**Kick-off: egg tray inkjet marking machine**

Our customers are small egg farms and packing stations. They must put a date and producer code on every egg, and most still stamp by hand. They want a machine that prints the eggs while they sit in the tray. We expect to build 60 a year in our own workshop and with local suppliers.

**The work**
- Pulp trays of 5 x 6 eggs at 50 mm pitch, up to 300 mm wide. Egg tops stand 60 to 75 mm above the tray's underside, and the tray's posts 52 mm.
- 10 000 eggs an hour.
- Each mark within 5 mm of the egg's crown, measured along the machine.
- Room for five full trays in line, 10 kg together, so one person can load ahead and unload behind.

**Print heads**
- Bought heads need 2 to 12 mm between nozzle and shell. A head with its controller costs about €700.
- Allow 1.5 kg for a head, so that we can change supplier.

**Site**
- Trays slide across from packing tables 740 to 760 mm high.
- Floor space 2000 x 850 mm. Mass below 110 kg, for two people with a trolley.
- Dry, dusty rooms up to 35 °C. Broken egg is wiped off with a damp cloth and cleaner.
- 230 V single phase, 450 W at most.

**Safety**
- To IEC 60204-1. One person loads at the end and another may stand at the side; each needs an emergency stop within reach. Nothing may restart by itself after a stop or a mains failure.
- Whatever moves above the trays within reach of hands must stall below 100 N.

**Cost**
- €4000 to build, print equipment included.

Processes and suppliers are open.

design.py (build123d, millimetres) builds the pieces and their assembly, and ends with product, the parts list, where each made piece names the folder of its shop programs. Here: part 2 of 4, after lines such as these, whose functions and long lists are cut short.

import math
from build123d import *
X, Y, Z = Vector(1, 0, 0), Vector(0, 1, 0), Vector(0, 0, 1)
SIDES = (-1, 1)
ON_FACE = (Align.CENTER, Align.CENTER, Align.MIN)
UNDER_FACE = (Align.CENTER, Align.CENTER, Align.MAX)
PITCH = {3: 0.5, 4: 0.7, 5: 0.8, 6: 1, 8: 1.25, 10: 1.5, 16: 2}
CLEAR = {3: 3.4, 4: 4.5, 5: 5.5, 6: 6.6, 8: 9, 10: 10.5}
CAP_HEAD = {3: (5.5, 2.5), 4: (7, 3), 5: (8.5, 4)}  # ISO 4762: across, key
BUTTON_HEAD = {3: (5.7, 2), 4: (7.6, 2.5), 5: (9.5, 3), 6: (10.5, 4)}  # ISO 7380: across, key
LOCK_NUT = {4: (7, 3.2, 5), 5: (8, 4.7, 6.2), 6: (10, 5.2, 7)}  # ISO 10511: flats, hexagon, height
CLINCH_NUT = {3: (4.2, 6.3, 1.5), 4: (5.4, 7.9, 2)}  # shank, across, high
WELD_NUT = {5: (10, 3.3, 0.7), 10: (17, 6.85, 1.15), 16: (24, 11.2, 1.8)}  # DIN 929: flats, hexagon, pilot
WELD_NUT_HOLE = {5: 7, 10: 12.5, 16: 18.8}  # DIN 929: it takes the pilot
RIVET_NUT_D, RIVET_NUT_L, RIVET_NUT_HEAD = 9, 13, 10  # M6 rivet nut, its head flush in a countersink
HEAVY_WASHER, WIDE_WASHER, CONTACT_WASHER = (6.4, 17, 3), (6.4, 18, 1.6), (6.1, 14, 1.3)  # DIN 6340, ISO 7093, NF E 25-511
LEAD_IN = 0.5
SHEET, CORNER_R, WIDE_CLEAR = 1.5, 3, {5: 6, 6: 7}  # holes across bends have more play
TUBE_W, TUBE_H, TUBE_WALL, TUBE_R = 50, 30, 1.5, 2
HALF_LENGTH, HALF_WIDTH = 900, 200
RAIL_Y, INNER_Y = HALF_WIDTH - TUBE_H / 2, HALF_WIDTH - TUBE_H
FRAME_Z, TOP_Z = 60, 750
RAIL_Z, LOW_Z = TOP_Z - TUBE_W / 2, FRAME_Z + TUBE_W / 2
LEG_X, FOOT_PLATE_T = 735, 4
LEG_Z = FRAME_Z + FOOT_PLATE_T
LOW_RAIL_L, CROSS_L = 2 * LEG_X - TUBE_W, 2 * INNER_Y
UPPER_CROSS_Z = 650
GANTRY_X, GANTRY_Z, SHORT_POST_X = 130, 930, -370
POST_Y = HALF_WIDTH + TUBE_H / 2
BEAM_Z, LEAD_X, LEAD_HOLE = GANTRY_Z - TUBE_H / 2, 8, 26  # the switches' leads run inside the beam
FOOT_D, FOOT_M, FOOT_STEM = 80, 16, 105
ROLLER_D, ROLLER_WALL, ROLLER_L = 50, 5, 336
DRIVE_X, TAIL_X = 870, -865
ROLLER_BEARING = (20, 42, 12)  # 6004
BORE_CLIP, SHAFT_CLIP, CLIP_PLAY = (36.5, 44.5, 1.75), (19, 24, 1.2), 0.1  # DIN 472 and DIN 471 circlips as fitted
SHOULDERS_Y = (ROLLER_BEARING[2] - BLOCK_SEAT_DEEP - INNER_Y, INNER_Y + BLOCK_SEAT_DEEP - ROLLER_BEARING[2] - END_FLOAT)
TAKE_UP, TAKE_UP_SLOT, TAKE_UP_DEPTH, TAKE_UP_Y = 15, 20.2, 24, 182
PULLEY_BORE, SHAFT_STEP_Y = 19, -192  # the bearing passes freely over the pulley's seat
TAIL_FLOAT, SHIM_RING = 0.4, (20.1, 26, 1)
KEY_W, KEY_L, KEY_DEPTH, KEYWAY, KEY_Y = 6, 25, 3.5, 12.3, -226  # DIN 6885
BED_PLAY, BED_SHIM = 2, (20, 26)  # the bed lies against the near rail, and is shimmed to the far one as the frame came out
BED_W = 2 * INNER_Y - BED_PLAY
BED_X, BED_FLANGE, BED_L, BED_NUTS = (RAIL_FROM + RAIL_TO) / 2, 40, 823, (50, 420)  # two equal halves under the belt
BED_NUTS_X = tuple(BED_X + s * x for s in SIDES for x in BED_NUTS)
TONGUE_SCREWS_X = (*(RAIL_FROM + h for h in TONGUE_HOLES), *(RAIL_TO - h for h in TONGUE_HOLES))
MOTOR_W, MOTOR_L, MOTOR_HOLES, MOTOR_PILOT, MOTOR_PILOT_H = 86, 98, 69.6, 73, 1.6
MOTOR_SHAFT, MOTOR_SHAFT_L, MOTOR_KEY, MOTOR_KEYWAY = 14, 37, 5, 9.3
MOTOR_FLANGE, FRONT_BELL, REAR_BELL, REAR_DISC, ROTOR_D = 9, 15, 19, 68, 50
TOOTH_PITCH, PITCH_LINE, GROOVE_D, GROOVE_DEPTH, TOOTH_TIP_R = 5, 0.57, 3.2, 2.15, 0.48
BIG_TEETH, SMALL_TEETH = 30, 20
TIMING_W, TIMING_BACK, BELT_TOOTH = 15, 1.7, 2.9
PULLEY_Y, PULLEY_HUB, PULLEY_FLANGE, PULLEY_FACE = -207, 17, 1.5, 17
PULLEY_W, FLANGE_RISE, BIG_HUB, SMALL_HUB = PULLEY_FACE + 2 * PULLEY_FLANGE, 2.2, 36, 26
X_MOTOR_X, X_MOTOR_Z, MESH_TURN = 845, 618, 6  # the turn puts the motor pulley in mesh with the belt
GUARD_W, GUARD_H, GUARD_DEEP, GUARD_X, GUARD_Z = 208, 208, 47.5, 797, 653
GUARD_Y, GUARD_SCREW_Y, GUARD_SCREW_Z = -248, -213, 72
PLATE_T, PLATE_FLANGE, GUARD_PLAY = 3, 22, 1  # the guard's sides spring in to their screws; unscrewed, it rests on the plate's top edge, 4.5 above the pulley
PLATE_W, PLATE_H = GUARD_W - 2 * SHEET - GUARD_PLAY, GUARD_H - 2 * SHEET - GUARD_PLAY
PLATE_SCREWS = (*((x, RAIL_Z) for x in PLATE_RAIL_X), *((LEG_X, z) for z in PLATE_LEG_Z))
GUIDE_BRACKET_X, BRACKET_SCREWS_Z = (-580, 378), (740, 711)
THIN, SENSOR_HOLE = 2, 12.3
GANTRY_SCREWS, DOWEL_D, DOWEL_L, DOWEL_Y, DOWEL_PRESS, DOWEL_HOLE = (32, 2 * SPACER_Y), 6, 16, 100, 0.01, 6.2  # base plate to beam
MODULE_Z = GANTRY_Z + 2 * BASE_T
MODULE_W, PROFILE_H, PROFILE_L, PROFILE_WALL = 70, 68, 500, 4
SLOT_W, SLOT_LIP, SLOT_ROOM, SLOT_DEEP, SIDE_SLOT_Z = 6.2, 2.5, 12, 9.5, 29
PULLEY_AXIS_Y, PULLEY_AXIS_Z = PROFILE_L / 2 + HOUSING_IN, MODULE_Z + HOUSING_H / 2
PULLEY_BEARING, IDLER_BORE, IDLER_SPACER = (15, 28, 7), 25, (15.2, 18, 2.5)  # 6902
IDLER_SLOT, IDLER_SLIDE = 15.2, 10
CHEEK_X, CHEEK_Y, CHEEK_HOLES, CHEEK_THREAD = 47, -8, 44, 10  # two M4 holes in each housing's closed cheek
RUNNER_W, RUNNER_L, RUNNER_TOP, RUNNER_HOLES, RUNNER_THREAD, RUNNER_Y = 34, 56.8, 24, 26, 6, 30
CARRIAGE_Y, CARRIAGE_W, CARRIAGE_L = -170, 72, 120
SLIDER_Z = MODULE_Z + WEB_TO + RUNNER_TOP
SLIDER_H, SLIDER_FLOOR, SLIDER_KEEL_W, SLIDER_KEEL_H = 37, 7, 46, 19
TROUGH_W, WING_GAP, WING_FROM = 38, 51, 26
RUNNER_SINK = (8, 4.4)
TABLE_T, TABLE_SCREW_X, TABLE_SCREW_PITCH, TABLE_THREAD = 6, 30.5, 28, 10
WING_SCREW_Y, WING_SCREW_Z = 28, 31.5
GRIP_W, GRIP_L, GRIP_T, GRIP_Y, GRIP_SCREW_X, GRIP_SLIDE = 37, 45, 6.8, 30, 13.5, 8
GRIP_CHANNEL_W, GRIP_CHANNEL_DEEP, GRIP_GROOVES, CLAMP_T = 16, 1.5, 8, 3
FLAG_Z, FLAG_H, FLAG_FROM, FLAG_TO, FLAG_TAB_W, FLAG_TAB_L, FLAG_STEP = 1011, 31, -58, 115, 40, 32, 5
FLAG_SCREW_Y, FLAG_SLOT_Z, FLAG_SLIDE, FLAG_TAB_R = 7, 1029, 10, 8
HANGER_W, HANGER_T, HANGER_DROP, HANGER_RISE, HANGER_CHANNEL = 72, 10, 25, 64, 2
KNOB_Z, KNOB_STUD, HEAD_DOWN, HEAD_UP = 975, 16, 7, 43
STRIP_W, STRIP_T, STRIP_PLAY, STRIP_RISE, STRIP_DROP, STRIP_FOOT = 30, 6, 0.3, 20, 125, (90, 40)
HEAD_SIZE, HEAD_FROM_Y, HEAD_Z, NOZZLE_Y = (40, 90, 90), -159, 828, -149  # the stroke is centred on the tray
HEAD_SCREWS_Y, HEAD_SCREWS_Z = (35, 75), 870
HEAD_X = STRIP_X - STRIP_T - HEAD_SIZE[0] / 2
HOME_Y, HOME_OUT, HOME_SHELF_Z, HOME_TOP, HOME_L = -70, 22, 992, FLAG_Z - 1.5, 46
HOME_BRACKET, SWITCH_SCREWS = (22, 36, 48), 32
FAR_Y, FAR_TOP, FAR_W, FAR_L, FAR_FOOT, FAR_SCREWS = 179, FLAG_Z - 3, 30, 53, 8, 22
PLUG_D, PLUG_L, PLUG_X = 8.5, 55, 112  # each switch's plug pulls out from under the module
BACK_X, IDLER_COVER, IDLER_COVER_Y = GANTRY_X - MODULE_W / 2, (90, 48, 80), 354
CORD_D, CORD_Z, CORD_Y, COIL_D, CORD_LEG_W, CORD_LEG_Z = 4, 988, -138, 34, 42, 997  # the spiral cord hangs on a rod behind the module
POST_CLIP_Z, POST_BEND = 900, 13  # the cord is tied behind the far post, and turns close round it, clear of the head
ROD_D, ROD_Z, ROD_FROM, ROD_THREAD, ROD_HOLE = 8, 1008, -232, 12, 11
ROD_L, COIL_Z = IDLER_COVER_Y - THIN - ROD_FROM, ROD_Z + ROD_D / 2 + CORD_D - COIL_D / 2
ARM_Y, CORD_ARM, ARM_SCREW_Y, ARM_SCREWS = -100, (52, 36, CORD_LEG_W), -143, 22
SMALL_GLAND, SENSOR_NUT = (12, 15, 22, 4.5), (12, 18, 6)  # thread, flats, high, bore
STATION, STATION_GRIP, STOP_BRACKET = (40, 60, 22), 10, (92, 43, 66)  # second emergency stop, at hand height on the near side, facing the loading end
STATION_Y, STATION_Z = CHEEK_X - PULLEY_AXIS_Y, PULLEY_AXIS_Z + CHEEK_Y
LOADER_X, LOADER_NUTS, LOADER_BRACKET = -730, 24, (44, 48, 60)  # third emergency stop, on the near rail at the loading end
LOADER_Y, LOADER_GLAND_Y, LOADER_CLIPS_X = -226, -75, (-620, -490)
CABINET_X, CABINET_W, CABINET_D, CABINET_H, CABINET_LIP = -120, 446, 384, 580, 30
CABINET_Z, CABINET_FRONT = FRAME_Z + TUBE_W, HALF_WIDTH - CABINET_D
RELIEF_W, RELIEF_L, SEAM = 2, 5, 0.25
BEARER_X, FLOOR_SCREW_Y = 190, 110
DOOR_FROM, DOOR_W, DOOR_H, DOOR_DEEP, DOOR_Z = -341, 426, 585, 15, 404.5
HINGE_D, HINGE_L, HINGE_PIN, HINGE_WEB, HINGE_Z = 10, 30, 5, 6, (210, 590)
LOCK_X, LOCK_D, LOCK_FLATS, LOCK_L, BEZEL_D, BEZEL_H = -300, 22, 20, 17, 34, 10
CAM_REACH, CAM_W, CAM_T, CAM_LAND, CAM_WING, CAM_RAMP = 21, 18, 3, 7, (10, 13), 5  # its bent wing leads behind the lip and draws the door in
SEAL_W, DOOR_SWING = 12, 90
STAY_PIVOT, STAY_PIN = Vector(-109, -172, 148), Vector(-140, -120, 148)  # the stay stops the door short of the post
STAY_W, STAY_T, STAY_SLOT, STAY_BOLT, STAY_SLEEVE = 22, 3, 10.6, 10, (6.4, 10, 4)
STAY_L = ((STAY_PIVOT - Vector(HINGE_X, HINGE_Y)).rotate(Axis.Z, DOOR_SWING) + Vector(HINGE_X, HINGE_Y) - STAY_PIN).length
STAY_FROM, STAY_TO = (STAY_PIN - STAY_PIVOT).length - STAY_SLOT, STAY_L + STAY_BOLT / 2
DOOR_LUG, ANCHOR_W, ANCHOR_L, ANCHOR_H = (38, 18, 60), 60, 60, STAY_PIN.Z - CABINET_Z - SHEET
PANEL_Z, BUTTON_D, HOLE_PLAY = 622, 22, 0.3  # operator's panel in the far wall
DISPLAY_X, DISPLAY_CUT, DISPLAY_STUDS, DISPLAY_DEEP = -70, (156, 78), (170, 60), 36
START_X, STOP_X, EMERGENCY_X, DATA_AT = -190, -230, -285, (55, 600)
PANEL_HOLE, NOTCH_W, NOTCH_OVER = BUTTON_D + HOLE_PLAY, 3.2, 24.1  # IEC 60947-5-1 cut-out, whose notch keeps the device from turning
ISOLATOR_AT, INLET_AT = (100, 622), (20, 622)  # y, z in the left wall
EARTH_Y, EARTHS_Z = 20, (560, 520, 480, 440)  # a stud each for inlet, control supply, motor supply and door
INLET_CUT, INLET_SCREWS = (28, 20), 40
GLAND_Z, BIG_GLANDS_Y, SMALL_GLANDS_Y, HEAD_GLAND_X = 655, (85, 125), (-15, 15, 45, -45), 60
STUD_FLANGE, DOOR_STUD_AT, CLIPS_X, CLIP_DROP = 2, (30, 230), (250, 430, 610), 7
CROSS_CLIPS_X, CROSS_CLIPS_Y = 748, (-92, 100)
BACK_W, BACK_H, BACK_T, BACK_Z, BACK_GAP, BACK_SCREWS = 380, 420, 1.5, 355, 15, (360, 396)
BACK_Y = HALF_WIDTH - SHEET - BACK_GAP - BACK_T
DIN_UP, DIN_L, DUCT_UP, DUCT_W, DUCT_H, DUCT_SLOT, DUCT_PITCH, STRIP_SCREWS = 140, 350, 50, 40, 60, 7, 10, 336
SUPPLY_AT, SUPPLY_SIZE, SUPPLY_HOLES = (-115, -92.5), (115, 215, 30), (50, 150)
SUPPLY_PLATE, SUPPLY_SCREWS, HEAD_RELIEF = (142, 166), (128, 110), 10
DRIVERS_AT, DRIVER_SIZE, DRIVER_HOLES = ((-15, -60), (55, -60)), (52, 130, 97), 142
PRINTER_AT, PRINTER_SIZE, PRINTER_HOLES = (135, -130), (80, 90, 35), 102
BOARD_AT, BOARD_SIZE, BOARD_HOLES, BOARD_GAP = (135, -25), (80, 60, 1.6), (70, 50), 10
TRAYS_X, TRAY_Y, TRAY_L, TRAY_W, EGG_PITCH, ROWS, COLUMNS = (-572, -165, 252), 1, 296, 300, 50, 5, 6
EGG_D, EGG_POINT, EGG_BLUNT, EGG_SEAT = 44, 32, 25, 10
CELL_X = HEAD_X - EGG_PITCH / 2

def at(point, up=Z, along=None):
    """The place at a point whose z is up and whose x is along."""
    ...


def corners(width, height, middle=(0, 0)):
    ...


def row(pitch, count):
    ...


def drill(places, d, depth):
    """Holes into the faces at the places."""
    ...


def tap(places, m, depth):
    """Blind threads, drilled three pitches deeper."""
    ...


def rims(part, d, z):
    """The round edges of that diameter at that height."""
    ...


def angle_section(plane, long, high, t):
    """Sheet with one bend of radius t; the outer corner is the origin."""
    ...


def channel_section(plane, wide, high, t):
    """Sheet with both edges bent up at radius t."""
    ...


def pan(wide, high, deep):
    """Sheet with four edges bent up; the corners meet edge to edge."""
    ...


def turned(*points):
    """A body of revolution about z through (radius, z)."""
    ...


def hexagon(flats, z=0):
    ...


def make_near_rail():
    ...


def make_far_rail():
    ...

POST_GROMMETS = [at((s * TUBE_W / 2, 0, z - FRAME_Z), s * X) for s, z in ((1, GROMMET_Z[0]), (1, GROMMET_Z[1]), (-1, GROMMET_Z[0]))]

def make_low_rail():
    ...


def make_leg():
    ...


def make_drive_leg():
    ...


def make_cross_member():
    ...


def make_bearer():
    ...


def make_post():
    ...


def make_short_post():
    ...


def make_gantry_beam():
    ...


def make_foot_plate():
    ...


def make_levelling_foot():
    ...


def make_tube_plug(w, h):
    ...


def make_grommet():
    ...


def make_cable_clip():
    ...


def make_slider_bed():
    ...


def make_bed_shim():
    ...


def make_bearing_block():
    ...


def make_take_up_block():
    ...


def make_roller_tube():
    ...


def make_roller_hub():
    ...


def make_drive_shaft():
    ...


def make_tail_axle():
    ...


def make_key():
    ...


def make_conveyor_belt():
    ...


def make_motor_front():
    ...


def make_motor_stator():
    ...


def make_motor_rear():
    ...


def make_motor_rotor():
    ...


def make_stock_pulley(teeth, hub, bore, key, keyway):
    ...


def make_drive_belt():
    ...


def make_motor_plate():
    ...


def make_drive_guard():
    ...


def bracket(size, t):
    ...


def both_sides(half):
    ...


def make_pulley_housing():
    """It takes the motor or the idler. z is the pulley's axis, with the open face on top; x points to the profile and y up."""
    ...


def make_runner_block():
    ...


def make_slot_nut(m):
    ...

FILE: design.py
def make_far_switch():
    """It senses along +y; the origin lies between its screws."""
    with BuildPart() as switch:
        with Locations((0, FAR_TOP - FAR_L / 2 - MODULE_Z - SIDE_SLOT_Z)):
            Box(FAR_W, FAR_L, FAR_W, align=ON_FACE)
        fillet(switch.edges().filter_by(Axis.Y), 1)
        with Locations(*[(s * FAR_W / 2, 0, FAR_FOOT) for s in SIDES]):
            Box(17, 10, FAR_W, align=ON_FACE, mode=Mode.SUBTRACT)
        drill([(s * FAR_SCREWS / 2, 0, FAR_FOOT) for s in SIDES], CLEAR[4], FAR_FOOT)
    return switch.part


def make_lead_plug():
    """M8 snap-in plug and socket, mated."""
    half = [(0, PLUG_L / 2), (2.5, PLUG_L / 2), (PLUG_D / 2, PLUG_L / 2 - 8), (PLUG_D / 2, 0.5), (PLUG_D / 2 - 1, 0.5)]
    with BuildPart() as plug:
        turned(*half, *[(r, -z) for r, z in reversed(half)])
    return plug.part


def make_idler_cover():
    (long, high, wide), axis, leg = IDLER_COVER, IDLER_COVER_Y - PULLEY_AXIS_Y, CORD_LEG_Z - PULLEY_AXIS_Z
    with BuildPart() as cover:
        extrude(angle_section(Plane.XZ.offset(-leg), long, high, THIN), CORD_LEG_W / 2, both=True)
        with Locations((RELIEF_L, -wide / 2)):
            Box(long - RELIEF_L, wide, THIN, align=Align.MIN)
        with BuildSketch():
            with Locations((axis, 0)):
                SlotCenterToCenter(IDLER_SLIDE, IDLER_SLOT)
        extrude(amount=THIN, mode=Mode.SUBTRACT)
        drill([(x, y, THIN) for x, y in corners(MOTOR_HOLES, MOTOR_HOLES, (axis, 0))], CLEAR[5], THIN)
        for z, d in ((CORD_Z, SENSOR_HOLE), (ROD_Z, CLEAR[4])):
            drill([at((0, z - PULLEY_AXIS_Z, BACK_X - HEAD_X), -X)], d, THIN)
    return cover.part


def make_stop_bracket():
    """It lies under the emergency stop, shuts the near cheek's slot, and carries the cord's rod."""
    with BuildPart() as part:
        bracket(STOP_BRACKET, THIN)
        drill([(ROD_FROM - STATION_Y, y, THIN) for y in row(CHEEK_HOLES, 2)], CLEAR[4], THIN)
        drill([at((0, ROD_Z - STATION_Z, BACK_X - HEAD_X), -X)], CLEAR[4], THIN)
    return part.part


def make_stop_station():
    wide, long, high = STATION
    with BuildPart() as station:
        with BuildSketch():
            RectangleRounded(wide, long, CORNER_R)
        extrude(amount=high)
        turned(*[(r, high + z) for r, z in ((0, 0), (9, 0), (9, 16), (16, 18), (16, 26), (11, 29), (0, 30))])
        screws = [(0, y, high) for y in row(CHEEK_HOLES, 2)]
        drill(screws, CLEAR[4], high)
        drill(screws, 8, high - STATION_GRIP)
    return station.part


ROD_ENDS = [at((0, 0, 0), -Z), at((0, 0, ROD_L))]


def make_cord_rod():
    with BuildPart() as rod:
        Cylinder(ROD_D / 2, ROD_L, align=ON_FACE)
        tap(ROD_ENDS, 4, ROD_THREAD)
    return rod.part


# ---------------------------------------------------------------- carriage

RUNNER_SCREWS = [p for s in SIDES for p in corners(RUNNER_HOLES, RUNNER_HOLES, (0, s * RUNNER_Y))]
TABLE_SCREWS = [(s * TABLE_SCREW_X, y) for s in SIDES for y in row(TABLE_SCREW_PITCH, 4)]
GRIP_SCREWS = corners(2 * GRIP_SCREW_X, 2 * GRIP_Y)
FLAG_SCREWS, HANGER_SCREWS = ([at((s * CARRIAGE_W / 2, t * y, WING_SCREW_Z), s * X) for t in SIDES] for s, y in ((1, FLAG_SCREW_Y), (-1, WING_SCREW_Y)))
ARM_X = GANTRY_X - CARRIAGE_W / 2 - HANGER_T


def make_slider():
    half = [(SLIDER_KEEL_W / 2, 0), (SLIDER_KEEL_W / 2, SLIDER_KEEL_H), (CARRIAGE_W / 2, SLIDER_KEEL_H), (CARRIAGE_W / 2, SLIDER_H),
            (WING_GAP / 2, SLIDER_H), (WING_GAP / 2, WING_FROM), (TROUGH_W / 2, WING_FROM), (TROUGH_W / 2, SLIDER_FLOOR)]
    with BuildPart() as slider:
        with BuildSketch(Plane.XZ):
            Polygon(*both_sides(half), align=None)
        extrude(amount=CARRIAGE_L / 2, both=True)
        runner_holes = [(x, y, SLIDER_FLOOR) for x, y in RUNNER_SCREWS]
        drill(runner_holes, CLEAR[4], SLIDER_FLOOR)
        drill(runner_holes, *RUNNER_SINK)
        drill([(x, y, SLIDER_FLOOR) for x, y in GRIP_SCREWS], 4, SLIDER_FLOOR)
        tap([(x, y, SLIDER_H) for x, y in TABLE_SCREWS], 5, TABLE_THREAD)
        drill(FLAG_SCREWS + HANGER_SCREWS, 5, (CARRIAGE_W - WING_GAP) / 2)
    return slider.part


def make_carriage_table():
    with BuildPart() as table:
        with BuildSketch():
            RectangleRounded(CARRIAGE_W, CARRIAGE_L, CORNER_R)
        extrude(amount=TABLE_T)
        drill([(x, y, TABLE_T) for x, y in TABLE_SCREWS], CLEAR[5], TABLE_T)
    return table.part


def grip_outline():
    with BuildSketch() as outline:
        RectangleRounded(GRIP_W, GRIP_L, CORNER_R)
        with Locations(*[(s * GRIP_SCREW_X, 0) for s in SIDES]):
            SlotCenterToCenter(GRIP_SLIDE, CLEAR[4], rotation=90, mode=Mode.SUBTRACT)
    return outline.sketch


def make_belt_grip():
    with BuildPart() as grip:
        extrude(grip_outline(), GRIP_T)
        with Locations((0, 0, GRIP_T)):
            Box(GRIP_CHANNEL_W, GRIP_L, GRIP_CHANNEL_DEEP, align=UNDER_FACE, mode=Mode.SUBTRACT)
        with BuildSketch(Plane.XY.offset(GRIP_T)):
            with GridLocations(0, TOOTH_PITCH, 1, GRIP_GROOVES):
                SlotCenterToCenter(TIMING_W, 3)
        extrude(amount=-GRIP_CHANNEL_DEEP - GROOVE_DEPTH, mode=Mode.SUBTRACT)
    return grip.part


def make_belt_clamp():
    with BuildPart() as clamp:
        extrude(grip_outline(), CLAMP_T)
    return clamp.part


def make_switch_flag():
    """x is up and y runs toward the motor."""
    with BuildPart() as flag:
        extrude(angle_section(Plane.XZ.offset(FLAG_TO), FLAG_H, FLAG_TAB_L, THIN), -FLAG_TAB_W)
        fillet(flag.edges().filter_by(Axis.X).group_by(Axis.Z)[-1], FLAG_TAB_R)
        with Locations((FLAG_STEP, -FLAG_TO)):
            Box(FLAG_H - FLAG_STEP, FLAG_TO - FLAG_FROM, THIN, align=Align.MIN)
        with BuildSketch():
            with Locations(*[(FLAG_SLOT_Z - FLAG_Z, s * FLAG_SCREW_Y) for s in SIDES]):
                SlotCenterToCenter(FLAG_SLIDE, CLEAR[5])
        extrude(amount=THIN, mode=Mode.SUBTRACT)
    return flag.part


def make_head_hanger():
    with BuildPart() as hanger:
        with BuildSketch():
            with Locations((0, (HANGER_RISE - HANGER_DROP) / 2)):
                RectangleRounded(HANGER_W, HANGER_RISE + HANGER_DROP, CORNER_R)
        extrude(amount=HANGER_T)
        with Locations((0, 0, HANGER_T)):
            Box(STRIP_W + STRIP_PLAY, 2 * HANGER_RISE, HANGER_CHANNEL, align=UNDER_FACE, mode=Mode.SUBTRACT)
        drill([(0, 0, HANGER_T)], 6, HANGER_T)
        drill([(s * WING_SCREW_Y, SLIDER_Z + WING_SCREW_Z - KNOB_Z, HANGER_T) for s in SIDES], CLEAR[5], HANGER_T)
        drill([(CARRIAGE_Y - ARM_SCREW_Y, CORD_LEG_Z + z - KNOB_Z, HANGER_T) for z in row(ARM_SCREWS, 2)], 4, HANGER_T)
    return hanger.part


def make_cord_arm():
    """It grips the cord on the carriage, and pushes its coils along the rod."""
    with BuildPart() as arm:
        bracket(CORD_ARM, THIN)
        drill([(ARM_Y - ARM_SCREW_Y, y, THIN) for y in row(ARM_SCREWS, 2)], CLEAR[4], THIN)
        for z, d in ((CORD_Z, SENSOR_HOLE), (ROD_Z, ROD_HOLE)):
            drill([at((0, z - CORD_LEG_Z, ARM_X - HEAD_X), -X)], d, THIN)
    return arm.part


def head_slide_outline():
    half, knee = STRIP_W / 2, STRIP_FOOT[1] - STRIP_DROP
    return [(-STRIP_FOOT[0], -STRIP_DROP), (half, -STRIP_DROP), (half, STRIP_RISE), (-half, STRIP_RISE), (-half, knee), (-STRIP_FOOT[0], knee)]


def make_head_slide():
    with BuildPart() as slide:
        with BuildSketch() as outline:
            Polygon(*head_slide_outline(), align=None)
            fillet(outline.vertices(), CORNER_R)
            with Locations((0, (HEAD_DOWN - HEAD_UP) / 2)):
                SlotOverall(HEAD_DOWN + HEAD_UP + 6, CLEAR[6], rotation=90, mode=Mode.SUBTRACT)
        extrude(amount=STRIP_T)
        drill([(-y, HEAD_SCREWS_Z - KNOB_Z, STRIP_T) for y in HEAD_SCREWS_Y], CLEAR[4], STRIP_T)
    return slide.part


def make_star_knob():
    with BuildPart() as knob:
        with BuildSketch(Plane.XY.offset(10)):
            Circle(16)
            with PolarLocations(19, 6):
                Circle(6, mode=Mode.SUBTRACT)
        extrude(amount=10)
        Cylinder(6.5, 10, align=ON_FACE)
        Cylinder(3, KNOB_STUD, align=UNDER_FACE)
    return knob.part


def make_print_head():
    """The origin is the middle of the nozzle plate."""
    wide, long, high = HEAD_SIZE
    with BuildPart() as head:
        with Locations((0, HEAD_FROM_Y + long / 2 - NOZZLE_Y, 3)):
            Box(wide, long, high - 3, align=ON_FACE)
        fillet(head.edges().filter_by(Axis.X), 4)
        Box(24, 12, 4, align=ON_FACE)
        drill([at((wide / 2, CARRIAGE_Y + y - NOZZLE_Y, HEAD_SCREWS_Z - HEAD_Z), X) for y in HEAD_SCREWS_Y], 4, 8)
    return head.part


# ---------------------------------------------------------------- cabinet


def cabinet_cuts():
    """Cut-outs of the far, left and right walls, as (place along the wall, height above the floor, wide, high, corner radius)."""
    def hole(u, z, d):
        return (u, z, d, d, d / 2)

    far = [(DISPLAY_X, PANEL_Z, *DISPLAY_CUT, 1), hole(HEAD_GLAND_X, GLAND_Z, 12 + HOLE_PLAY)]
    far += [hole(x, PANEL_Z, PANEL_HOLE) for x in (START_X, STOP_X, EMERGENCY_X)] + [hole(*DATA_AT, PANEL_HOLE)]
    far += [hole(x, z, CLEAR[3]) for x, z in corners(*DISPLAY_STUDS, (DISPLAY_X, PANEL_Z))]
    left = [hole(*ISOLATOR_AT, PANEL_HOLE), (*INLET_AT, *INLET_CUT, 2)]  # IEC 60320 C14
    left += [hole(INLET_AT[0] + s * INLET_SCREWS / 2, INLET_AT[1], CLEAR[3]) for s in SIDES]
    right = [hole(y, GLAND_Z, 16 + HOLE_PLAY) for y in BIG_GLANDS_Y] + [hole(y, GLAND_Z, 12 + HOLE_PLAY) for y in (*SMALL_GLANDS_Y, LOADER_GLAND_Y)]
    return far, left, right


def cabinet_walls(mode):
    """The three walls, parted at a butt weld in the right one. The origin is the middle of the far wall's outside, level with the cabinet's underside."""
    far, left, right = cabinet_cuts()
    cuts = [(at((x - CABINET_X, 0, z - CABINET_Z), Y), *size) for x, z, *size in far]
    cuts += [(at((s * CABINET_W / 2, y - HALF_WIDTH, z - CABINET_Z), s * X), *size) for s, wall in zip(SIDES, (left, right)) for y, z, *size in wall]
    with BuildPart() as shell:
        with BuildSketch(Plane.XY.offset(SHEET)):
            with Locations((0, -CABINET_D / 2)):
                RectangleRounded(CABINET_W, CABINET_D, 2 * SHEET)
                RectangleRounded(CABINET_W - 2 * SHEET, CABINET_D - 2 * SHEET, SHEET, mode=Mode.SUBTRACT)
            with Locations((0, -CABINET_D)):
                Rectangle(CABINET_W - 2 * CABINET_LIP, 4 * SHEET, mode=Mode.SUBTRACT)
        extrude(amount=CABINET_H - 2 * SHEET)
        for place, wide, high, radius in cuts:
            with BuildSketch(Plane(place)):
                if wide == 2 * radius:
                    Circle(radius)
                else:
                    RectangleRounded(wide, high, radius)
                if wide == PANEL_HOLE:
                    Rectangle(NOTCH_W, NOTCH_OVER - radius, align=(Align.CENTER, Align.MAX))
            extrude(amount=-SHEET, mode=Mode.SUBTRACT)
        with Locations((0, -CABINET_LIP)):
            Box(CABINET_W, CABINET_D, CABINET_H, align=(Align.MIN, Align.MAX, Align.MIN), mode=mode)
    return shell.part


def make_cabinet_shell():
    return cabinet_walls(Mode.SUBTRACT)


def make_cabinet_side():
    return cabinet_walls(Mode.INTERSECT)


def cabinet_end():
    """Roof or floor, with its lip at y = -CABINET_D."""
    lip = CABINET_W / 2 - CABINET_LIP - SEAM
    with BuildSketch() as outline:
        RectangleRounded(CABINET_W, CABINET_D, 2 * SHEET, align=(Align.CENTER, Align.MAX))
        with Locations((0, -CABINET_D)):
            Rectangle(2 * (lip + RELIEF_W), 2 * RELIEF_L, mode=Mode.SUBTRACT)
    extrude(outline.sketch, SHEET)
    extrude(angle_section(Plane(at((0, -CABINET_D, 0), X)), 2 * RELIEF_L, CABINET_LIP, SHEET), lip, both=True)


def make_cabinet_roof():
    with BuildPart() as roof:
        cabinet_end()
    return roof.part


def make_cabinet_floor():
    with BuildPart() as floor:
        cabinet_end()
        drill([(x, y, SHEET) for x, y in corners(2 * BEARER_X, 2 * FLOOR_SCREW_Y, (0, -HALF_WIDTH))], WIDE_CLEAR[6], SHEET)
        drill([(STAY_PIN.X - CABINET_X, STAY_PIN.Y - HALF_WIDTH, SHEET)], WELD_NUT_HOLE[STAY_BOLT], SHEET)
    return floor.part


def lock_section(place, play=0):
    with BuildSketch(Plane(place)) as section:
        Circle((LOCK_D + play) / 2)
        Rectangle(LOCK_FLATS + play, 2 * LOCK_D, mode=Mode.INTERSECT)
    return section.sketch


def make_door():
    with BuildPart() as door:
        pan(DOOR_W, DOOR_H, DOOR_DEEP)
        extrude(lock_section(at((DOOR_FROM + DOOR_W / 2 - LOCK_X, 0, 0)), HOLE_PLAY), SHEET, mode=Mode.SUBTRACT)
    return door.part


def make_door_seal():
    with BuildPart() as seal:  # 20 high when free; it is drawn squeezed by the shut door, by 27%
        with BuildSketch():
            Rectangle(DOOR_W - 6, CABINET_H - 10)
            Rectangle(DOOR_W - 6 - 2 * SEAL_W, CABINET_H - 10 - 2 * SEAL_W, mode=Mode.SUBTRACT)
        extrude(amount=CABINET_FRONT + HALF_WIDTH - SHEET)
    return seal.part


def make_door_stay():
    with BuildPart() as stay:
        with BuildSketch():
            with Locations((STAY_L / 2, 0)):
                SlotCenterToCenter(STAY_L, STAY_W)
            with Locations(((STAY_FROM + STAY_TO) / 2, 0)):
                SlotOverall(STAY_TO - STAY_FROM, STAY_SLOT, mode=Mode.SUBTRACT)
            Circle(STAY_SLOT / 2, mode=Mode.SUBTRACT)
        extrude(amount=STAY_T)
    return stay.part


def make_door_lug():
    with BuildPart() as lug:
        bracket(DOOR_LUG, STAY_T)
    return lug.part


def make_stay_anchor():
    with BuildPart() as anchor:
        extrude(channel_section(Plane.YZ, ANCHOR_W, ANCHOR_H, STAY_T), ANCHOR_L / 2, both=True)
        drill([(0, 0, STAY_T)], CLEAR[STAY_BOLT], STAY_T)
    return anchor.part


def make_hinge_knuckle():
    """Its welding web points to +x."""
    with BuildPart() as knuckle:
        with BuildSketch():
            Circle(HINGE_D / 2)
            Rectangle(HINGE_WEB, 5, align=(Align.MIN, Align.CENTER))
            Circle(HINGE_PIN / 2, mode=Mode.SUBTRACT)
        extrude(amount=HINGE_L)
    return knuckle.part


def make_hinge_pin():
    with BuildPart() as pin:
        Cylinder(HINGE_D / 2 - 1, 3, align=ON_FACE)
        Cylinder(HINGE_PIN / 2 - 0.05, 2 * HINGE_L - 2, align=UNDER_FACE)
    return pin.part


def make_lock_body():
    with BuildPart() as body:
        extrude(lock_section(at((0, 0, 0))), -LOCK_L)
        Cone(BEZEL_D / 2, BEZEL_D / 2 - 2, BEZEL_H, align=ON_FACE)
        Hole(6)
        drill([(0, 0, BEZEL_H)], 16, BEZEL_H)
    return body.part


def make_lock_barrel():
    with BuildPart() as barrel:
        Cylinder(7.9, BEZEL_H + 1, align=ON_FACE)
        Cylinder(5.95, LOCK_L + 0.5, align=UNDER_FACE)
        Box(8, 8, LOCK_L + 3.3, align=UNDER_FACE)
        with Locations((0, 0, BEZEL_H + 1)):
            Box(2, 9, 5, align=UNDER_FACE, mode=Mode.SUBTRACT)
        drill([at((0, 0, -LOCK_L - 3.3), -Z)], 5, 11)
    return barrel.part


def make_lock_cam():
    (long, wide), knee = CAM_WING, CAM_LAND - CAM_W / 2
    with BuildPart() as cam:
        with BuildSketch():
            Circle(CAM_W / 2)
            with Locations((0, knee)):
                Rectangle(CAM_REACH, CAM_LAND, align=Align.MAX)
            Rectangle(8.1, 8.1, mode=Mode.SUBTRACT)
        extrude(amount=-CAM_T)
        with BuildSketch(Plane.YZ.offset(-CAM_REACH)):
            Polygon((knee, 0), (knee, -CAM_T), (knee + wide, -CAM_RAMP - CAM_T), (knee + wide, -CAM_RAMP), align=None)
        extrude(amount=long)
    return cam.part


def backplate_threads():
    """(place, size) of each clinch nut."""
    places = [(s * STRIP_SCREWS / 2, up) for up in (DIN_UP, DUCT_UP) for s in SIDES]
    places += [(x, y + s * DRIVER_HOLES / 2) for x, y in DRIVERS_AT for s in SIDES]
    places += [(PRINTER_AT[0], PRINTER_AT[1] + s * PRINTER_HOLES / 2) for s in SIDES] + corners(*SUPPLY_SCREWS, SUPPLY_AT)
    return [(p, 4) for p in places] + [(p, 3) for p in corners(*BOARD_HOLES, BOARD_AT)]


def make_backplate():
    with BuildPart() as plate:
        with BuildSketch():
            RectangleRounded(BACK_W, BACK_H, CORNER_R)
        extrude(amount=-BACK_T)
        drill(corners(*BACK_SCREWS), WIDE_CLEAR[6], BACK_T)
        drill(corners(*SUPPLY_HOLES, SUPPLY_AT), HEAD_RELIEF, BACK_T)
        for place, m in backplate_threads():
            drill([place], CLINCH_NUT[m][0], BACK_T)
    return plate.part


def make_supply_plate():
    """The motor supply comes out to the front on this plate."""
    with BuildPart() as plate:
        with BuildSketch():
            RectangleRounded(*SUPPLY_PLATE, CORNER_R)
        extrude(amount=BACK_T)
        drill([(x, y, BACK_T) for x, y in corners(*SUPPLY_HOLES) + corners(*SUPPLY_SCREWS)], CLEAR[4], BACK_T)
    return plate.part


def make_interface_board():
    with BuildPart() as board:
        Box(*BOARD_SIZE, align=ON_FACE)
        drill([(x, y, BOARD_SIZE[2]) for x, y in corners(*BOARD_HOLES)], 3.2, BOARD_SIZE[2])
    return board.part


def make_din_rail():
    with BuildPart() as rail:  # EN 60715, 35 x 7.5
        with BuildSketch(Plane.YZ):
            Polygon(*both_sides([(13.5, 0), (13.5, 6.5), (17.5, 6.5), (17.5, 7.5), (12.5, 7.5), (12.5, 1)]), align=None)
        extrude(amount=DIN_L / 2, both=True)
        drill([(s * STRIP_SCREWS / 2, 0, 1) for s in SIDES], CLEAR[4], 1)
    return rail.part


def make_din_device(device):
    _, wide, high, deep = device
    with BuildPart() as body:
        with BuildSketch(Plane.YZ):
            Polygon(*both_sides([(17.5, 7.5), (17.5, 6.5), (15.5, 6.5), (15.5, 3), (high / 2, 3), (high / 2, deep - 10), (high / 2 - 14, deep - 10), (high / 2 - 14, deep)]), align=None)
        extrude(amount=wide / 2, both=True)
        drill([(x, s * (high / 2 - 7), deep - 10) for s in SIDES for x in row(DUCT_PITCH, (wide - 5) // DUCT_PITCH)], 6, 5)  # terminal screws
    return body.part


def make_wire_duct():
    with BuildPart() as duct:
        Box(DIN_L, DUCT_W, DUCT_H, align=ON_FACE)
        with Locations((0, 0, 2)):
            Box(DIN_L, DUCT_W - 3, DUCT_H, align=ON_FACE, mode=Mode.SUBTRACT)
        with Locations(*[(x, 0, 8) for x in row(DUCT_PITCH, 33)]):
            Box(DUCT_SLOT, DUCT_W, DUCT_H - 12, align=ON_FACE, mode=Mode.SUBTRACT)
        drill([(s * STRIP_SCREWS / 2, 0, 2) for s in SIDES], CLEAR[4], 2)
    return duct.part


def make_duct_lid():
    with BuildPart() as lid:
        with Locations((0, 0, 1.5)):
            Box(DIN_L, DUCT_W + 3, 5, align=UNDER_FACE)
        Box(DIN_L, DUCT_W, 5, align=UNDER_FACE, mode=Mode.SUBTRACT)
    return lid.part


def make_motor_supply():
    with BuildPart() as supply:
        Box(*SUPPLY_SIZE, align=ON_FACE)
        drill([(20, -55, SUPPLY_SIZE[2])], 56, 1)  # fan
        drill([(x, SUPPLY_SIZE[1] / 2 - 7, SUPPLY_SIZE[2]) for x in row(DUCT_PITCH, 10)], 6, 5)
        drill([at((x, y, 0), -Z) for x, y in corners(*SUPPLY_HOLES)], 4, 8)
    return supply.part


def make_eared_case(size, holes, fins=0):
    """A driver or controller that is screwed down by two ears."""
    with BuildPart() as case:
        Box(*size, align=ON_FACE)
        Box(size[0], holes + 10, 2, align=ON_FACE)
        drill([(0, s * holes / 2, 2) for s in SIDES], CLEAR[4], 2)
        for k in range(fins):
            with Locations((-size[0] / 2, 0, size[2] - 6 - 8 * k)):
                Box(24, size[1], 5, mode=Mode.SUBTRACT)
    return case.part


def make_text_display():
    wide, high = DISPLAY_CUT
    with BuildPart() as display:
        Box(DISPLAY_STUDS[0] + 10, high + 8, 5, align=ON_FACE)
        Box(wide - 0.4, high - 0.4, DISPLAY_DEEP, align=UNDER_FACE)
        fillet(display.edges().filter_by(Axis.Z), 3)
        with Locations(*corners(*DISPLAY_STUDS)):
            Cylinder(1.5, 8, align=UNDER_FACE)
        with Locations((0, 14, 5)):
            Box(100, 36, 1, align=UNDER_FACE, mode=Mode.SUBTRACT)
        with Locations((0, -24, 5)):
            with GridLocations(18, 15, 8, 2):
                Box(13, 10, 0.8, align=ON_FACE)
    return display.part


def panel_lug(side):
    """The nose on a 22 mm bush that lies in the cut-out's notch, above (1) or below (-1) z = 0."""
    Box(NOTCH_W - 0.2, NOTCH_OVER - PANEL_HOLE / 2 - HOLE_PLAY, SHEET - 0.2, align=(Align.CENTER, Align.MAX, Align.MIN if side > 0 else Align.MAX))


def make_data_socket():
    with BuildPart() as socket:
        Cylinder(BUTTON_D / 2, 35, align=UNDER_FACE)
        Cylinder(14, 4, align=ON_FACE)
        panel_lug(-1)
        with Locations((0, 0, 4)):
            Box(12.5, 5.1, 9, align=UNDER_FACE, mode=Mode.SUBTRACT)  # USB type A
        with Locations((0, -1, -5)):
            Box(11.1, 1.8, 8.4, align=ON_FACE)
    return socket.part


def make_push_button(mushroom=False):
    with BuildPart() as button:
        Cylinder(BUTTON_D / 2, 35, align=UNDER_FACE)
        Cylinder(14, 4, align=ON_FACE)
        Cylinder(9, 7, align=ON_FACE)
        panel_lug(-1)
        if mushroom:
            turned((0, 7), (9, 7), (9, 18), (20, 20), (20, 27), (14, 31), (0, 32))
    return button.part


def make_isolator():
    with BuildPart() as switch:
        Box(44, 44, 40, align=UNDER_FACE)
        Cylinder(BUTTON_D / 2, 10, align=ON_FACE)
        panel_lug(1)
    return switch.part


def make_isolator_handle():
    with BuildPart() as handle:
        Cylinder(24, 12, align=ON_FACE)
        Box(10, 44, 30, align=ON_FACE)
        drill([at((0, 0, 0), -Z)], BUTTON_D, 10)
    return handle.part


def make_mains_inlet():
    with BuildPart() as inlet:
        with BuildSketch():
            RectangleRounded(INLET_SCREWS + 10, INLET_CUT[1] + 4, 6)
        extrude(amount=3)
        with BuildSketch():
            RectangleRounded(INLET_CUT[0] - 0.6, INLET_CUT[1] - 0.6, 2)
        extrude(amount=-40)
        with Locations((0, 0, 3)):
            Box(24, 16, 17, align=UNDER_FACE, mode=Mode.SUBTRACT)
        with Locations((-7, -2, -14), (7, -2, -14), (0, 2, -14)):
            Box(2, 4, 14, align=ON_FACE)
        drill([(s * INLET_SCREWS / 2, 0, 3) for s in SIDES], CLEAR[3], 3)
    return inlet.part


def make_weld_stud():
    with BuildPart() as stud:
        Cylinder(8, STUD_FLANGE, align=ON_FACE)
        Cylinder(3, 16, align=ON_FACE)
    return stud.part


def make_earth_lug():
    with BuildPart() as lug:
        Cylinder(6, 1, align=ON_FACE)
        Box(14, 5, 1, align=(Align.MIN, Align.CENTER, Align.MIN))
        with Locations((12, 0)):
            Box(8, 12, 6, align=(Align.MIN, Align.CENTER, Align.MIN))
        Hole(3.2)
    return lug.part


def make_gland(m, flats, high, bore):
    with BuildPart() as gland:
        turned((0, -8), (m / 2, -8), (m / 2, 0), (0.4 * flats, 3.5), (0.4 * flats, 5.5), (0.56 * flats, 5.5), (0.56 * flats, high - 6), (0.4 * flats, high), (0, high))
        extrude(hexagon(flats), 3.5)
        Hole(bore / 2)
    return gland.part


# ---------------------------------------------------------------- standard parts and the work


def make_cap_screw(m, length):
    across, key = CAP_HEAD[m]
    with BuildPart() as screw:
        Cylinder(across / 2, m, align=ON_FACE)
        chamfer(rims(screw, across, m), m / 10)
        Cylinder(m / 2, length, align=UNDER_FACE)
        extrude(hexagon(key, m), -0.55 * m, mode=Mode.SUBTRACT)
    return screw.part


def make_button_screw(m, length):
    (across, key), high = BUTTON_HEAD[m], 0.55 * m
    with BuildPart() as screw:
        with BuildSketch(Plane.XZ):
            with BuildLine():
                Polyline((0.62 * key, high), (0, high), (0, -length), (m / 2, -length), (m / 2, 0), (across / 2, 0), (across / 2, 0.15 * high))
                RadiusArc((0.62 * key, high), (across / 2, 0.15 * high), 0.6 * across)
            make_face()
        revolve(axis=Axis.Z)
        extrude(hexagon(key, high), -0.6 * high, mode=Mode.SUBTRACT)
    return screw.part


def make_hex_bolt(m, length, flats, high):
    with BuildPart() as bolt:
        extrude(hexagon(flats), high)
        Cylinder(m / 2, length, align=UNDER_FACE)
    return bolt.part


def make_set_screw(m, length):
    with BuildPart() as screw:
        Cylinder(m / 2, length, align=UNDER_FACE)
        extrude(hexagon(m / 2), -m / 2, mode=Mode.SUBTRACT)
    return screw.part


def make_nut(m, flats, high):
    with BuildPart() as nut:
        extrude(hexagon(flats), high)
        Hole(m / 2)
    return nut.part


def make_lock_nut(m):
    flats, high, top = LOCK_NUT[m]
    with BuildPart() as nut:
        extrude(hexagon(flats), high)
        Cylinder(0.47 * flats, top, align=ON_FACE)
        Hole(m / 2)
    return nut.part


def make_weld_nut(m):
    flats, high, pilot = WELD_NUT[m]
    with BuildPart() as nut:
        extrude(hexagon(flats), high)
        Cylinder(WELD_NUT_HOLE[m] / 2 - 0.05, pilot, align=UNDER_FACE)
        Hole(m / 2)
    return nut.part


def make_clinch_nut(m):
    shank, across, high = CLINCH_NUT[m]
    with BuildPart() as nut:
        Cylinder(across / 2, high, align=ON_FACE)
        Cylinder(shank / 2, 0.9, align=UNDER_FACE)
        Hole(m / 2)
    return nut.part


def make_ring(bore, outside, high):
    with BuildPart() as ring:
        Cylinder(outside / 2, high, align=ON_FACE)
        Hole(bore / 2)
    return ring.part

def make_dowel():
    with BuildPart() as dowel:
        Cylinder(DOWEL_D / 2, DOWEL_L, align=ON_FACE)
        chamfer(dowel.edges().filter_by(GeomType.CIRCLE), LEAD_IN)
    return dowel.part


def make_rivet_nut():
    r, head = RIVET_NUT_D / 2, RIVET_NUT_HEAD / 2
    with BuildPart() as nut:
        turned((3, 0), (r, 0), (r, RIVET_NUT_L + r - head), (head, RIVET_NUT_L), (3, RIVET_NUT_L))
    return nut.part


def make_circlip(bore, outside, thick):
    with BuildPart() as clip:  # its eyes are left off
        with BuildSketch():
            Circle(outside / 2)
            Circle(bore / 2, mode=Mode.SUBTRACT)
            Rectangle(outside, bore / 5, align=(Align.MIN, Align.CENTER), mode=Mode.SUBTRACT)
        extrude(amount=thick)
    return clip.part


def make_bearing(bore, outside, width):
    """Inner and outer ring."""
    race = round(bore + 0.32 * (outside - bore), 1)
    return make_ring(bore, race, width), make_ring(race + 0.1, outside, width)


def make_egg_tray():
    with BuildPart() as tray:
        with BuildSketch(Plane.XY.offset(24)):
            RectangleRounded(TRAY_L, TRAY_W, 10)
        extrude(amount=2)
        with GridLocations(EGG_PITCH, EGG_PITCH, ROWS, COLUMNS):
            Cone(10, 21.5, 26, align=ON_FACE)
            with Locations((0, 0, EGG_SEAT)):
                Cone(12, 19.6, 26 - EGG_SEAT, align=ON_FACE, mode=Mode.SUBTRACT)
        with Locations(*[(x, max(-141, min(141, y)), 24) for x in row(EGG_PITCH, ROWS + 1) for y in row(EGG_PITCH, COLUMNS + 1) if abs(y) > 141]):
            Cone(8.5, 6, 26, align=ON_FACE)
            Cone(6.5, 4, 26, align=ON_FACE, mode=Mode.SUBTRACT)
        with Locations((0, 0, 24)):
            with GridLocations(EGG_PITCH, EGG_PITCH, ROWS + 1, COLUMNS - 1):
                Cone(13.5, 6.5, 28, align=ON_FACE)
                Cone(11.5, 5, 26, align=ON_FACE, mode=Mode.SUBTRACT)
    return tray.part


def make_egg():
    with BuildPart() as egg:
        with BuildSketch(Plane.XZ):
            with BuildLine():
                EllipticalCenterArc((0, EGG_POINT), EGG_D / 2, EGG_POINT, start_angle=270, arc_size=90)
                EllipticalCenterArc((0, EGG_POINT), EGG_D / 2, EGG_BLUNT, start_angle=0, arc_size=90)
                Line((0, 0), (0, EGG_POINT + EGG_BLUNT))
            make_face()
        revolve(axis=Axis.Z)
    return egg.part


# ---------------------------------------------------------------- names, steps and cable runs


def copies(name, last, first=1):
    return [f"{name}-{k}" for k in range(first, last + 1)]


def put(names, way=None, travel=40):
    step = {"put": [names] if isinstance(names, str) else names}
    return step if way is None else {**step, "from": list(way), "travel": travel}


def made(folder, material, finish):
    return {"folder": folder, "material": material, "finish": finish}


def thread(m, start, end, male=False, pitch=None):
    return {"male": male, "d": m, "pitch": pitch or PITCH[m], "from": list(start), "to": list(end)}


def run(points, radius, body="frame"):
    """Points and directions of a cable that goes straight from corner to corner, and rounds each at the radius."""
    points = [Vector(p) for p in points]
    ways = [(b - a).normalized() for a, b in zip(points, points[1:])]
    through = [(points[0], ways[0])]
    for corner, before, after in zip(points[1:], ways, ways[1:]):
        back = radius * math.tan(math.radians(before.get_angle(after)) / 2)
        through += [(corner - before * back, before), (corner + after * back, after)]
    through.append((points[-1], ways[-1]))
    return [[body, list(p), list(w)] for k, (p, w) in enumerate(through) if k == 0 or (p - through[k - 1][0]).length > 0.5]


def cable(d, colour, *points, radius=None):
    return {"d": d, "finish": f"{colour} rubber", "through": run(points, radius or 3.4 * d)}


def on_back(across, up, out):
    return (CABINET_X + across, BACK_Y - out, BACK_Z + up)


def ducted(d, colour, start, end, lane):
    """A wire between two terminals (across, up, out) by way of the duct."""
    return cable(d, colour, on_back(*start), on_back(start[0], DUCT_UP + lane, start[2]), on_back(end[0], DUCT_UP + lane, end[2]), on_back(*end))


def arched(d, colour, start, end, up):
    """A wire between two upper terminals, over the devices."""
    return cable(d, colour, on_back(*start), on_back(start[0], up, start[2]), on_back(end[0], up, end[2]), on_back(*end))


def from_gland(y, terminal, lane):
    """Corners from a gland in the right wall, through the duct's end, to a terminal."""
    edge = BACK_W / 2 + 5
    return [(CABINET_X + edge, y, GLAND_Z), on_back(edge, DUCT_UP + lane, terminal[2]), on_back(terminal[0], DUCT_UP + lane, terminal[2]), on_back(*terminal)]


def below(device, across, out=30):
    return (across, DIN_UP - device[2] / 2, out)


def above(device, across, out=30):
    return (across, DIN_UP + device[2] / 2, out)


def on_supply(across):
    return (across, SUPPLY_AT[1] + SUPPLY_SIZE[1] / 2, 18)


def on_driver(across, out=30):
    return (across, DRIVERS_AT[0][1] + DRIVER_SIZE[1] / 2, out)


def from_panel(d, colour, x, deep, terminal, z=PANEL_Z):
    """A lead from the back of a device in the far wall to an upper terminal."""
    end = on_back(*terminal)
    return cable(d, colour, (x, HALF_WIDTH - deep, z), (x, end[1], z), (end[0], end[1], end[2] + 45), end)


if __name__ == "__main__":
    drive_axis, tail_axis = at((DRIVE_X, 0, RAIL_Z), Y), at((TAIL_X, 0, RAIL_Z), Y)
    x_motor = at((X_MOTOR_X, -HALF_WIDTH, X_MOTOR_Z), -Y, -X)
    y_motor = at((GANTRY_X + MODULE_W / 2, -PULLEY_AXIS_Y, PULLEY_AXIS_Z), -X, Y)
    motors, x_rotor = (x_motor, y_motor), x_motor * Rot(0, 0, MESH_TURN)
    posts = [at((GANTRY_X, s * POST_Y, FRAME_Z), Z, -s * X) for s in SIDES]
    roller_pulley, motor_pulley = at((DRIVE_X, PULLEY_Y, RAIL_Z), -Y), x_rotor * Pos(0, 0, -HALF_WIDTH - PULLEY_Y)
    ends = [at((GANTRY_X, s * PULLEY_AXIS_Y, PULLEY_AXIS_Z), -s * X, -s * Y) for s in SIDES]
    traverse_pulley = y_motor * Pos(0, 0, (MODULE_W - PULLEY_W) / 2 - PULLEY_HUB)
    station = at((BACK_X - THIN, STATION_Y, STATION_Z), -X, -Y)
    module, carriage = Pos(GANTRY_X, 0, MODULE_Z), Pos(GANTRY_X, CARRIAGE_Y, SLIDER_Z)
    module_side, slot_z = GANTRY_X + MODULE_W / 2, MODULE_Z + SIDE_SLOT_Z
    back = at(on_back(0, 0, 0), -Y)
    lock = at((LOCK_X, -HALF_WIDTH, DOOR_Z), -Y)
    left_wall, right_wall = CABINET_X - CABINET_W / 2, CABINET_X + CABINET_W / 2

    bed_nuts = [at((x, s * INNER_Y, RAIL_Z), -s * Y) for s in SIDES for x in BED_NUTS_X]
    guide_nuts = [at((x, -HALF_WIDTH, z), -Y) for x in (*GUIDE_BRACKET_X, CELL_X, LOADER_X) for z in BRACKET_SCREWS_Z]
    plate_nuts = [at((x, -HALF_WIDTH, z), -Y) for x, z in PLATE_SCREWS]
    floor_nuts = [at((x, y, CABINET_Z)) for x, y in corners(2 * BEARER_X, 2 * FLOOR_SCREW_Y, (CABINET_X, 0))]
    roller_seats = [drive_axis * at((0, 0, y), s * Z) for s, y in zip(SIDES, SHOULDERS_Y)] + [tail_axis * at((0, 0, s * ROLLER_L / 2), -s * Z) for s in SIDES]
    pulley_seats = [ends[1] * at((0, 0, s * PULLEY_W / 2), -s * Z) for s in SIDES]
    home_slots, far_slots = ([at((module_side, y + s * apart / 2, slot_z), X) for s in SIDES] for y, apart in ((HOME_Y, SWITCH_SCREWS), (FAR_Y, FAR_SCREWS)))
    buttons = [at((x, HALF_WIDTH, PANEL_Z), Y) for x in (START_X, STOP_X, EMERGENCY_X)]
    data_socket = at((DATA_AT[0], HALF_WIDTH, DATA_AT[1]), Y)
    big_glands = [at((right_wall, y, GLAND_Z), X) for y in BIG_GLANDS_Y]
    small_glands = [*(at((right_wall, y, GLAND_Z), X) for y in SMALL_GLANDS_Y), at((HEAD_GLAND_X, HALF_WIDTH, GLAND_Z), Y)]
    cord_glands = [at((HEAD_X, y - THIN, CORD_Z), -Y) for y in (IDLER_COVER_Y, ARM_Y)]
    earths = [*(at((left_wall + SHEET, EARTH_Y, z), X, Y) for z in EARTHS_Z), at((DOOR_STUD_AT[0], SHEET - HALF_WIDTH, DOOR_STUD_AT[1]), Y, -Z)]
    stay_stud, stay_way = Pos(STAY_PIVOT - STUD_FLANGE * Z), (STAY_PIN - STAY_PIVOT).normalized()
    inlet = at((left_wall, *INLET_AT), -X, -Y)
    loader_station, loader_gland = at((LOADER_X - LOADER_NUTS, LOADER_Y, RAIL_Z), -X, -Y), at((right_wall, LOADER_GLAND_Y, GLAND_Z), X)

    leg, cross_member, post, short_post = make_leg(), make_cross_member(), make_post(), make_short_post()
    low_rail, bearer, foot_plate, foot = make_low_rail(), make_bearer(), make_foot_plate(), make_levelling_foot()
    bearing_block, take_up_block, roller_tube, roller_hub = make_bearing_block(), make_take_up_block(), make_roller_tube(), make_roller_hub()
    motor_front, motor_stator, motor_rear, motor_rotor = make_motor_front(), make_motor_stator(), make_motor_rear(), make_motor_rotor()
    housing, runner, contact_washer = make_pulley_housing(), make_runner_block(), make_ring(*CONTACT_WASHER)
    roller_inner, roller_outer = make_bearing(*ROLLER_BEARING)
    pulley_inner, pulley_outer = make_bearing(*PULLEY_BEARING)
    rivet_nut, slot_nut, sensor_nut, grommet = make_rivet_nut(), make_slot_nut(5), make_nut(*SENSOR_NUT), make_grommet()
    m6_button, m5_button, m4_button, m5_washer = make_button_screw(6, 16), make_button_screw(5, 10), make_button_screw(4, 6), make_ring(5.3, 10, 1)
    tray, egg = make_egg_tray(), make_egg()

    assembly = Compound(children=[
        Pos(0, -RAIL_Y, RAIL_Z) * make_near_rail(),  # Near rail-1
        Pos(0, RAIL_Y, RAIL_Z) * make_far_rail(),  # Far rail-1
        *[at((-LOW_RAIL_L / 2, s * RAIL_Y, LOW_Z), X, Z) * low_rail for s in SIDES],  # Low rail
        *[Pos(s * LEG_X, t * RAIL_Y, LEG_Z) * leg for s, t in ((-1, -1), (-1, 1), (1, 1))],  # Leg
        Pos(LEG_X, -RAIL_Y, LEG_Z) * make_drive_leg(),  # Drive leg-1
        *[at((s * (LEG_X + (TUBE_W - TUBE_H) / 2 - TUBE_R), -INNER_Y, LOW_Z), Y, Z) * cross_member for s in SIDES],  # Cross member
        *[at((s * LEG_X, -INNER_Y, UPPER_CROSS_Z), Y) * cross_member for s in SIDES],  # Cross member
        *[at((CABINET_X + s * BEARER_X, -INNER_Y, LOW_Z), Y, Z) * bearer for s in SIDES],  # Bearer
        *[p * post for p in posts],  # Post
        *[Pos(SHORT_POST_X, s * POST_Y, FRAME_Z) * short_post for s in SIDES],  # Short post
        at((GANTRY_X, -HALF_WIDTH, GANTRY_Z - TUBE_H / 2), Y) * make_gantry_beam(),  # Gantry beam-1
        *[Pos(x, y, FRAME_Z) * foot_plate for x, y in corners(2 * LEG_X, 2 * RAIL_Y)],  # Foot plate
        *[Pos(x, y, LEG_Z) * make_weld_nut(FOOT_M) for x, y in corners(2 * LEG_X, 2 * RAIL_Y)],  # Weld nut
        *[Pos(x, y, 0) * Rot(0, 0, -40) * foot for x, y in corners(2 * LEG_X, 2 * RAIL_Y)],  # Levelling foot
        *[at((x, y, FRAME_Z), -Z) * make_nut(FOOT_M, 24, 8) for x, y in corners(2 * LEG_X, 2 * RAIL_Y)],  # Foot nut
        *[Pos(SHORT_POST_X, s * POST_Y, TOP_Z) * make_tube_plug(TUBE_W, TUBE_H) for s in SIDES],  # Post plug
        *[p * Pos(0, 0, -RIVET_NUT_L) * rivet_nut for p in bed_nuts + guide_nuts + plate_nuts + floor_nuts],  # Rivet nut
        *[p * hole * grommet for p in posts for hole in POST_GROMMETS],  # Grommet
        *[Pos(GANTRY_X + LEAD_X, y, GANTRY_Z) * grommet for y in (HOME_Y, FAR_Y)],  # Grommet
        at((GANTRY_X + LEAD_X, -HALF_WIDTH - TUBE_WALL, BEAM_Z), -Y) * grommet,  # Grommet-9
        *[at((x, RAIL_Y, TOP_Z - TUBE_W), -Z) * make_cable_clip() for x in CLIPS_X],  # Cable clip
        *[at((CROSS_CLIPS_X, y, UPPER_CROSS_Z - TUBE_H / 2), -Z, Y) * make_cable_clip() for y in CROSS_CLIPS_Y],  # Cable clip
        at((GANTRY_X, HALF_WIDTH + TUBE_H, POST_CLIP_Z), Y, Z) * make_cable_clip(),  # Cable clip-6
        at((LOADER_CLIPS_X[0], -RAIL_Y, TOP_Z - TUBE_W), -Z) * make_cable_clip(),  # Cable clip-7
        at((LOADER_CLIPS_X[1], -RAIL_Y, TOP_Z - TUBE_W), -Z) * make_cable_clip(),  # Cable clip-8

        *[at((BED_X, -BED_PLAY / 2, TOP_Z), -Z, s * X) * make_slider_bed() for s in SIDES],  # Slider bed
        *[at((x, s * (BED_W / 2 - SHEET) - BED_PLAY / 2, RAIL_Z), -s * Y) * m6_button for s in SIDES for x in BED_NUTS_X + TONGUE_SCREWS_X],  # Bed screw
        *[at((x, INNER_Y, RAIL_Z), -Y) * make_bed_shim() for x in BED_NUTS_X + TONGUE_SCREWS_X],  # Bed shim
        *[at((DRIVE_X, s * HALF_WIDTH, RAIL_Z), -s * Y) * bearing_block for s in SIDES],  # Bearing block
        *[at((TAIL_X, s * HALF_WIDTH, RAIL_Z), -s * Y) * take_up_block for s in SIDES],  # Take-up block
        *[axis * roller_tube for axis in (drive_axis, tail_axis)],  # Roller tube
        *[drive_axis * at((0, 0, s * (ROLLER_L / 2 - ROLLER_BEARING[2])), s * Z) * roller_hub for s in SIDES],  # Roller hub
        drive_axis * make_drive_shaft(),  # Drive shaft-1
        tail_axis * make_tail_axle(),  # Tail axle-1
        *[p * roller_inner for p in roller_seats],  # Roller bearing inner
        *[p * roller_outer for p in roller_seats],  # Roller bearing outer
        roller_seats[0] * Pos(0, 0, -BORE_CLIP[2]) * make_circlip(*BORE_CLIP),  # Bore circlip-1
        roller_seats[0] * Pos(0, 0, ROLLER_BEARING[2]) * make_circlip(*SHAFT_CLIP),  # Shaft circlip-1
        *[tail_axis * at((0, 0, s * ROLLER_L / 2), s * Z) * make_ring(*SHIM_RING) for s in SIDES],  # Shim ring
        *[at((-HALF_LENGTH, s * TAKE_UP_Y, RAIL_Z), -X) * make_hex_bolt(8, 55, 13, 5.3) for s in SIDES],  # Take-up screw
        at((0, 0, RAIL_Z), -Y) * make_conveyor_belt(),  # Conveyor belt-1

        *[p * motor_front for p in motors],  # Motor front
        *[p * motor_stator for p in motors],  # Motor stator
        *[p * motor_rear for p in motors],  # Motor rear
        *[p * motor_rotor for p in (x_rotor, y_motor)],  # Motor rotor
        at((GUARD_X, -HALF_WIDTH, GUARD_Z), -Y) * make_motor_plate(),  # Motor plate-1
        *[at((GUARD_X + s * (PLATE_W / 2 - PLATE_T), GUARD_SCREW_Y, GUARD_Z + t * GUARD_SCREW_Z), -s * X, Z) * make_weld_nut(5) for s in SIDES for t in SIDES],  # Guard nut
        *[p * Pos(0, 0, PLATE_T) * m6_button for p in plate_nuts],  # Plate screw
        *[x_motor * at((x, y, -MOTOR_FLANGE), -Z) * make_cap_screw(5, 20) for x, y in corners(MOTOR_HOLES, MOTOR_HOLES)],  # Motor bolt
        *[x_motor * Pos(x, y, PLATE_T) * m5_washer for x, y in corners(MOTOR_HOLES, MOTOR_HOLES)],  # Washer
        *[x_motor * Pos(x, y, PLATE_T + 1) * make_lock_nut(5) for x, y in corners(MOTOR_HOLES, MOTOR_HOLES)],  # Motor nut
        at((DRIVE_X + PULLEY_BORE / 2 - KEY_DEPTH, KEY_Y, RAIL_Z), X) * make_key(),  # Shaft key-1
        roller_pulley * make_stock_pulley(BIG_TEETH, BIG_HUB, PULLEY_BORE, KEY_W, KEYWAY),  # Roller pulley-1
        motor_pulley * make_stock_pulley(SMALL_TEETH, SMALL_HUB, MOTOR_SHAFT, MOTOR_KEY, MOTOR_KEYWAY),  # Motor pulley-1
        *[p * at((0, d / 2 + 6, PULLEY_HUB / 2), Y) * make_set_screw(5, 6) for p, d in ((roller_pulley, PULLEY_BORE), (motor_pulley, MOTOR_SHAFT))],  # Set screw
        roller_pulley * Pos(0, 0, PULLEY_HUB + PULLEY_FLANGE + PULLEY_FACE / 2) * make_drive_belt(),  # Drive belt-1
        at((GUARD_X, GUARD_Y, GUARD_Z), Y, -X) * make_drive_guard(),  # Drive guard-1
        *[at((GUARD_X + s * GUARD_W / 2, GUARD_SCREW_Y, GUARD_Z + t * GUARD_SCREW_Z), s * X) * make_button_screw(5, 8) for s in SIDES for t in SIDES],  # Guard screw
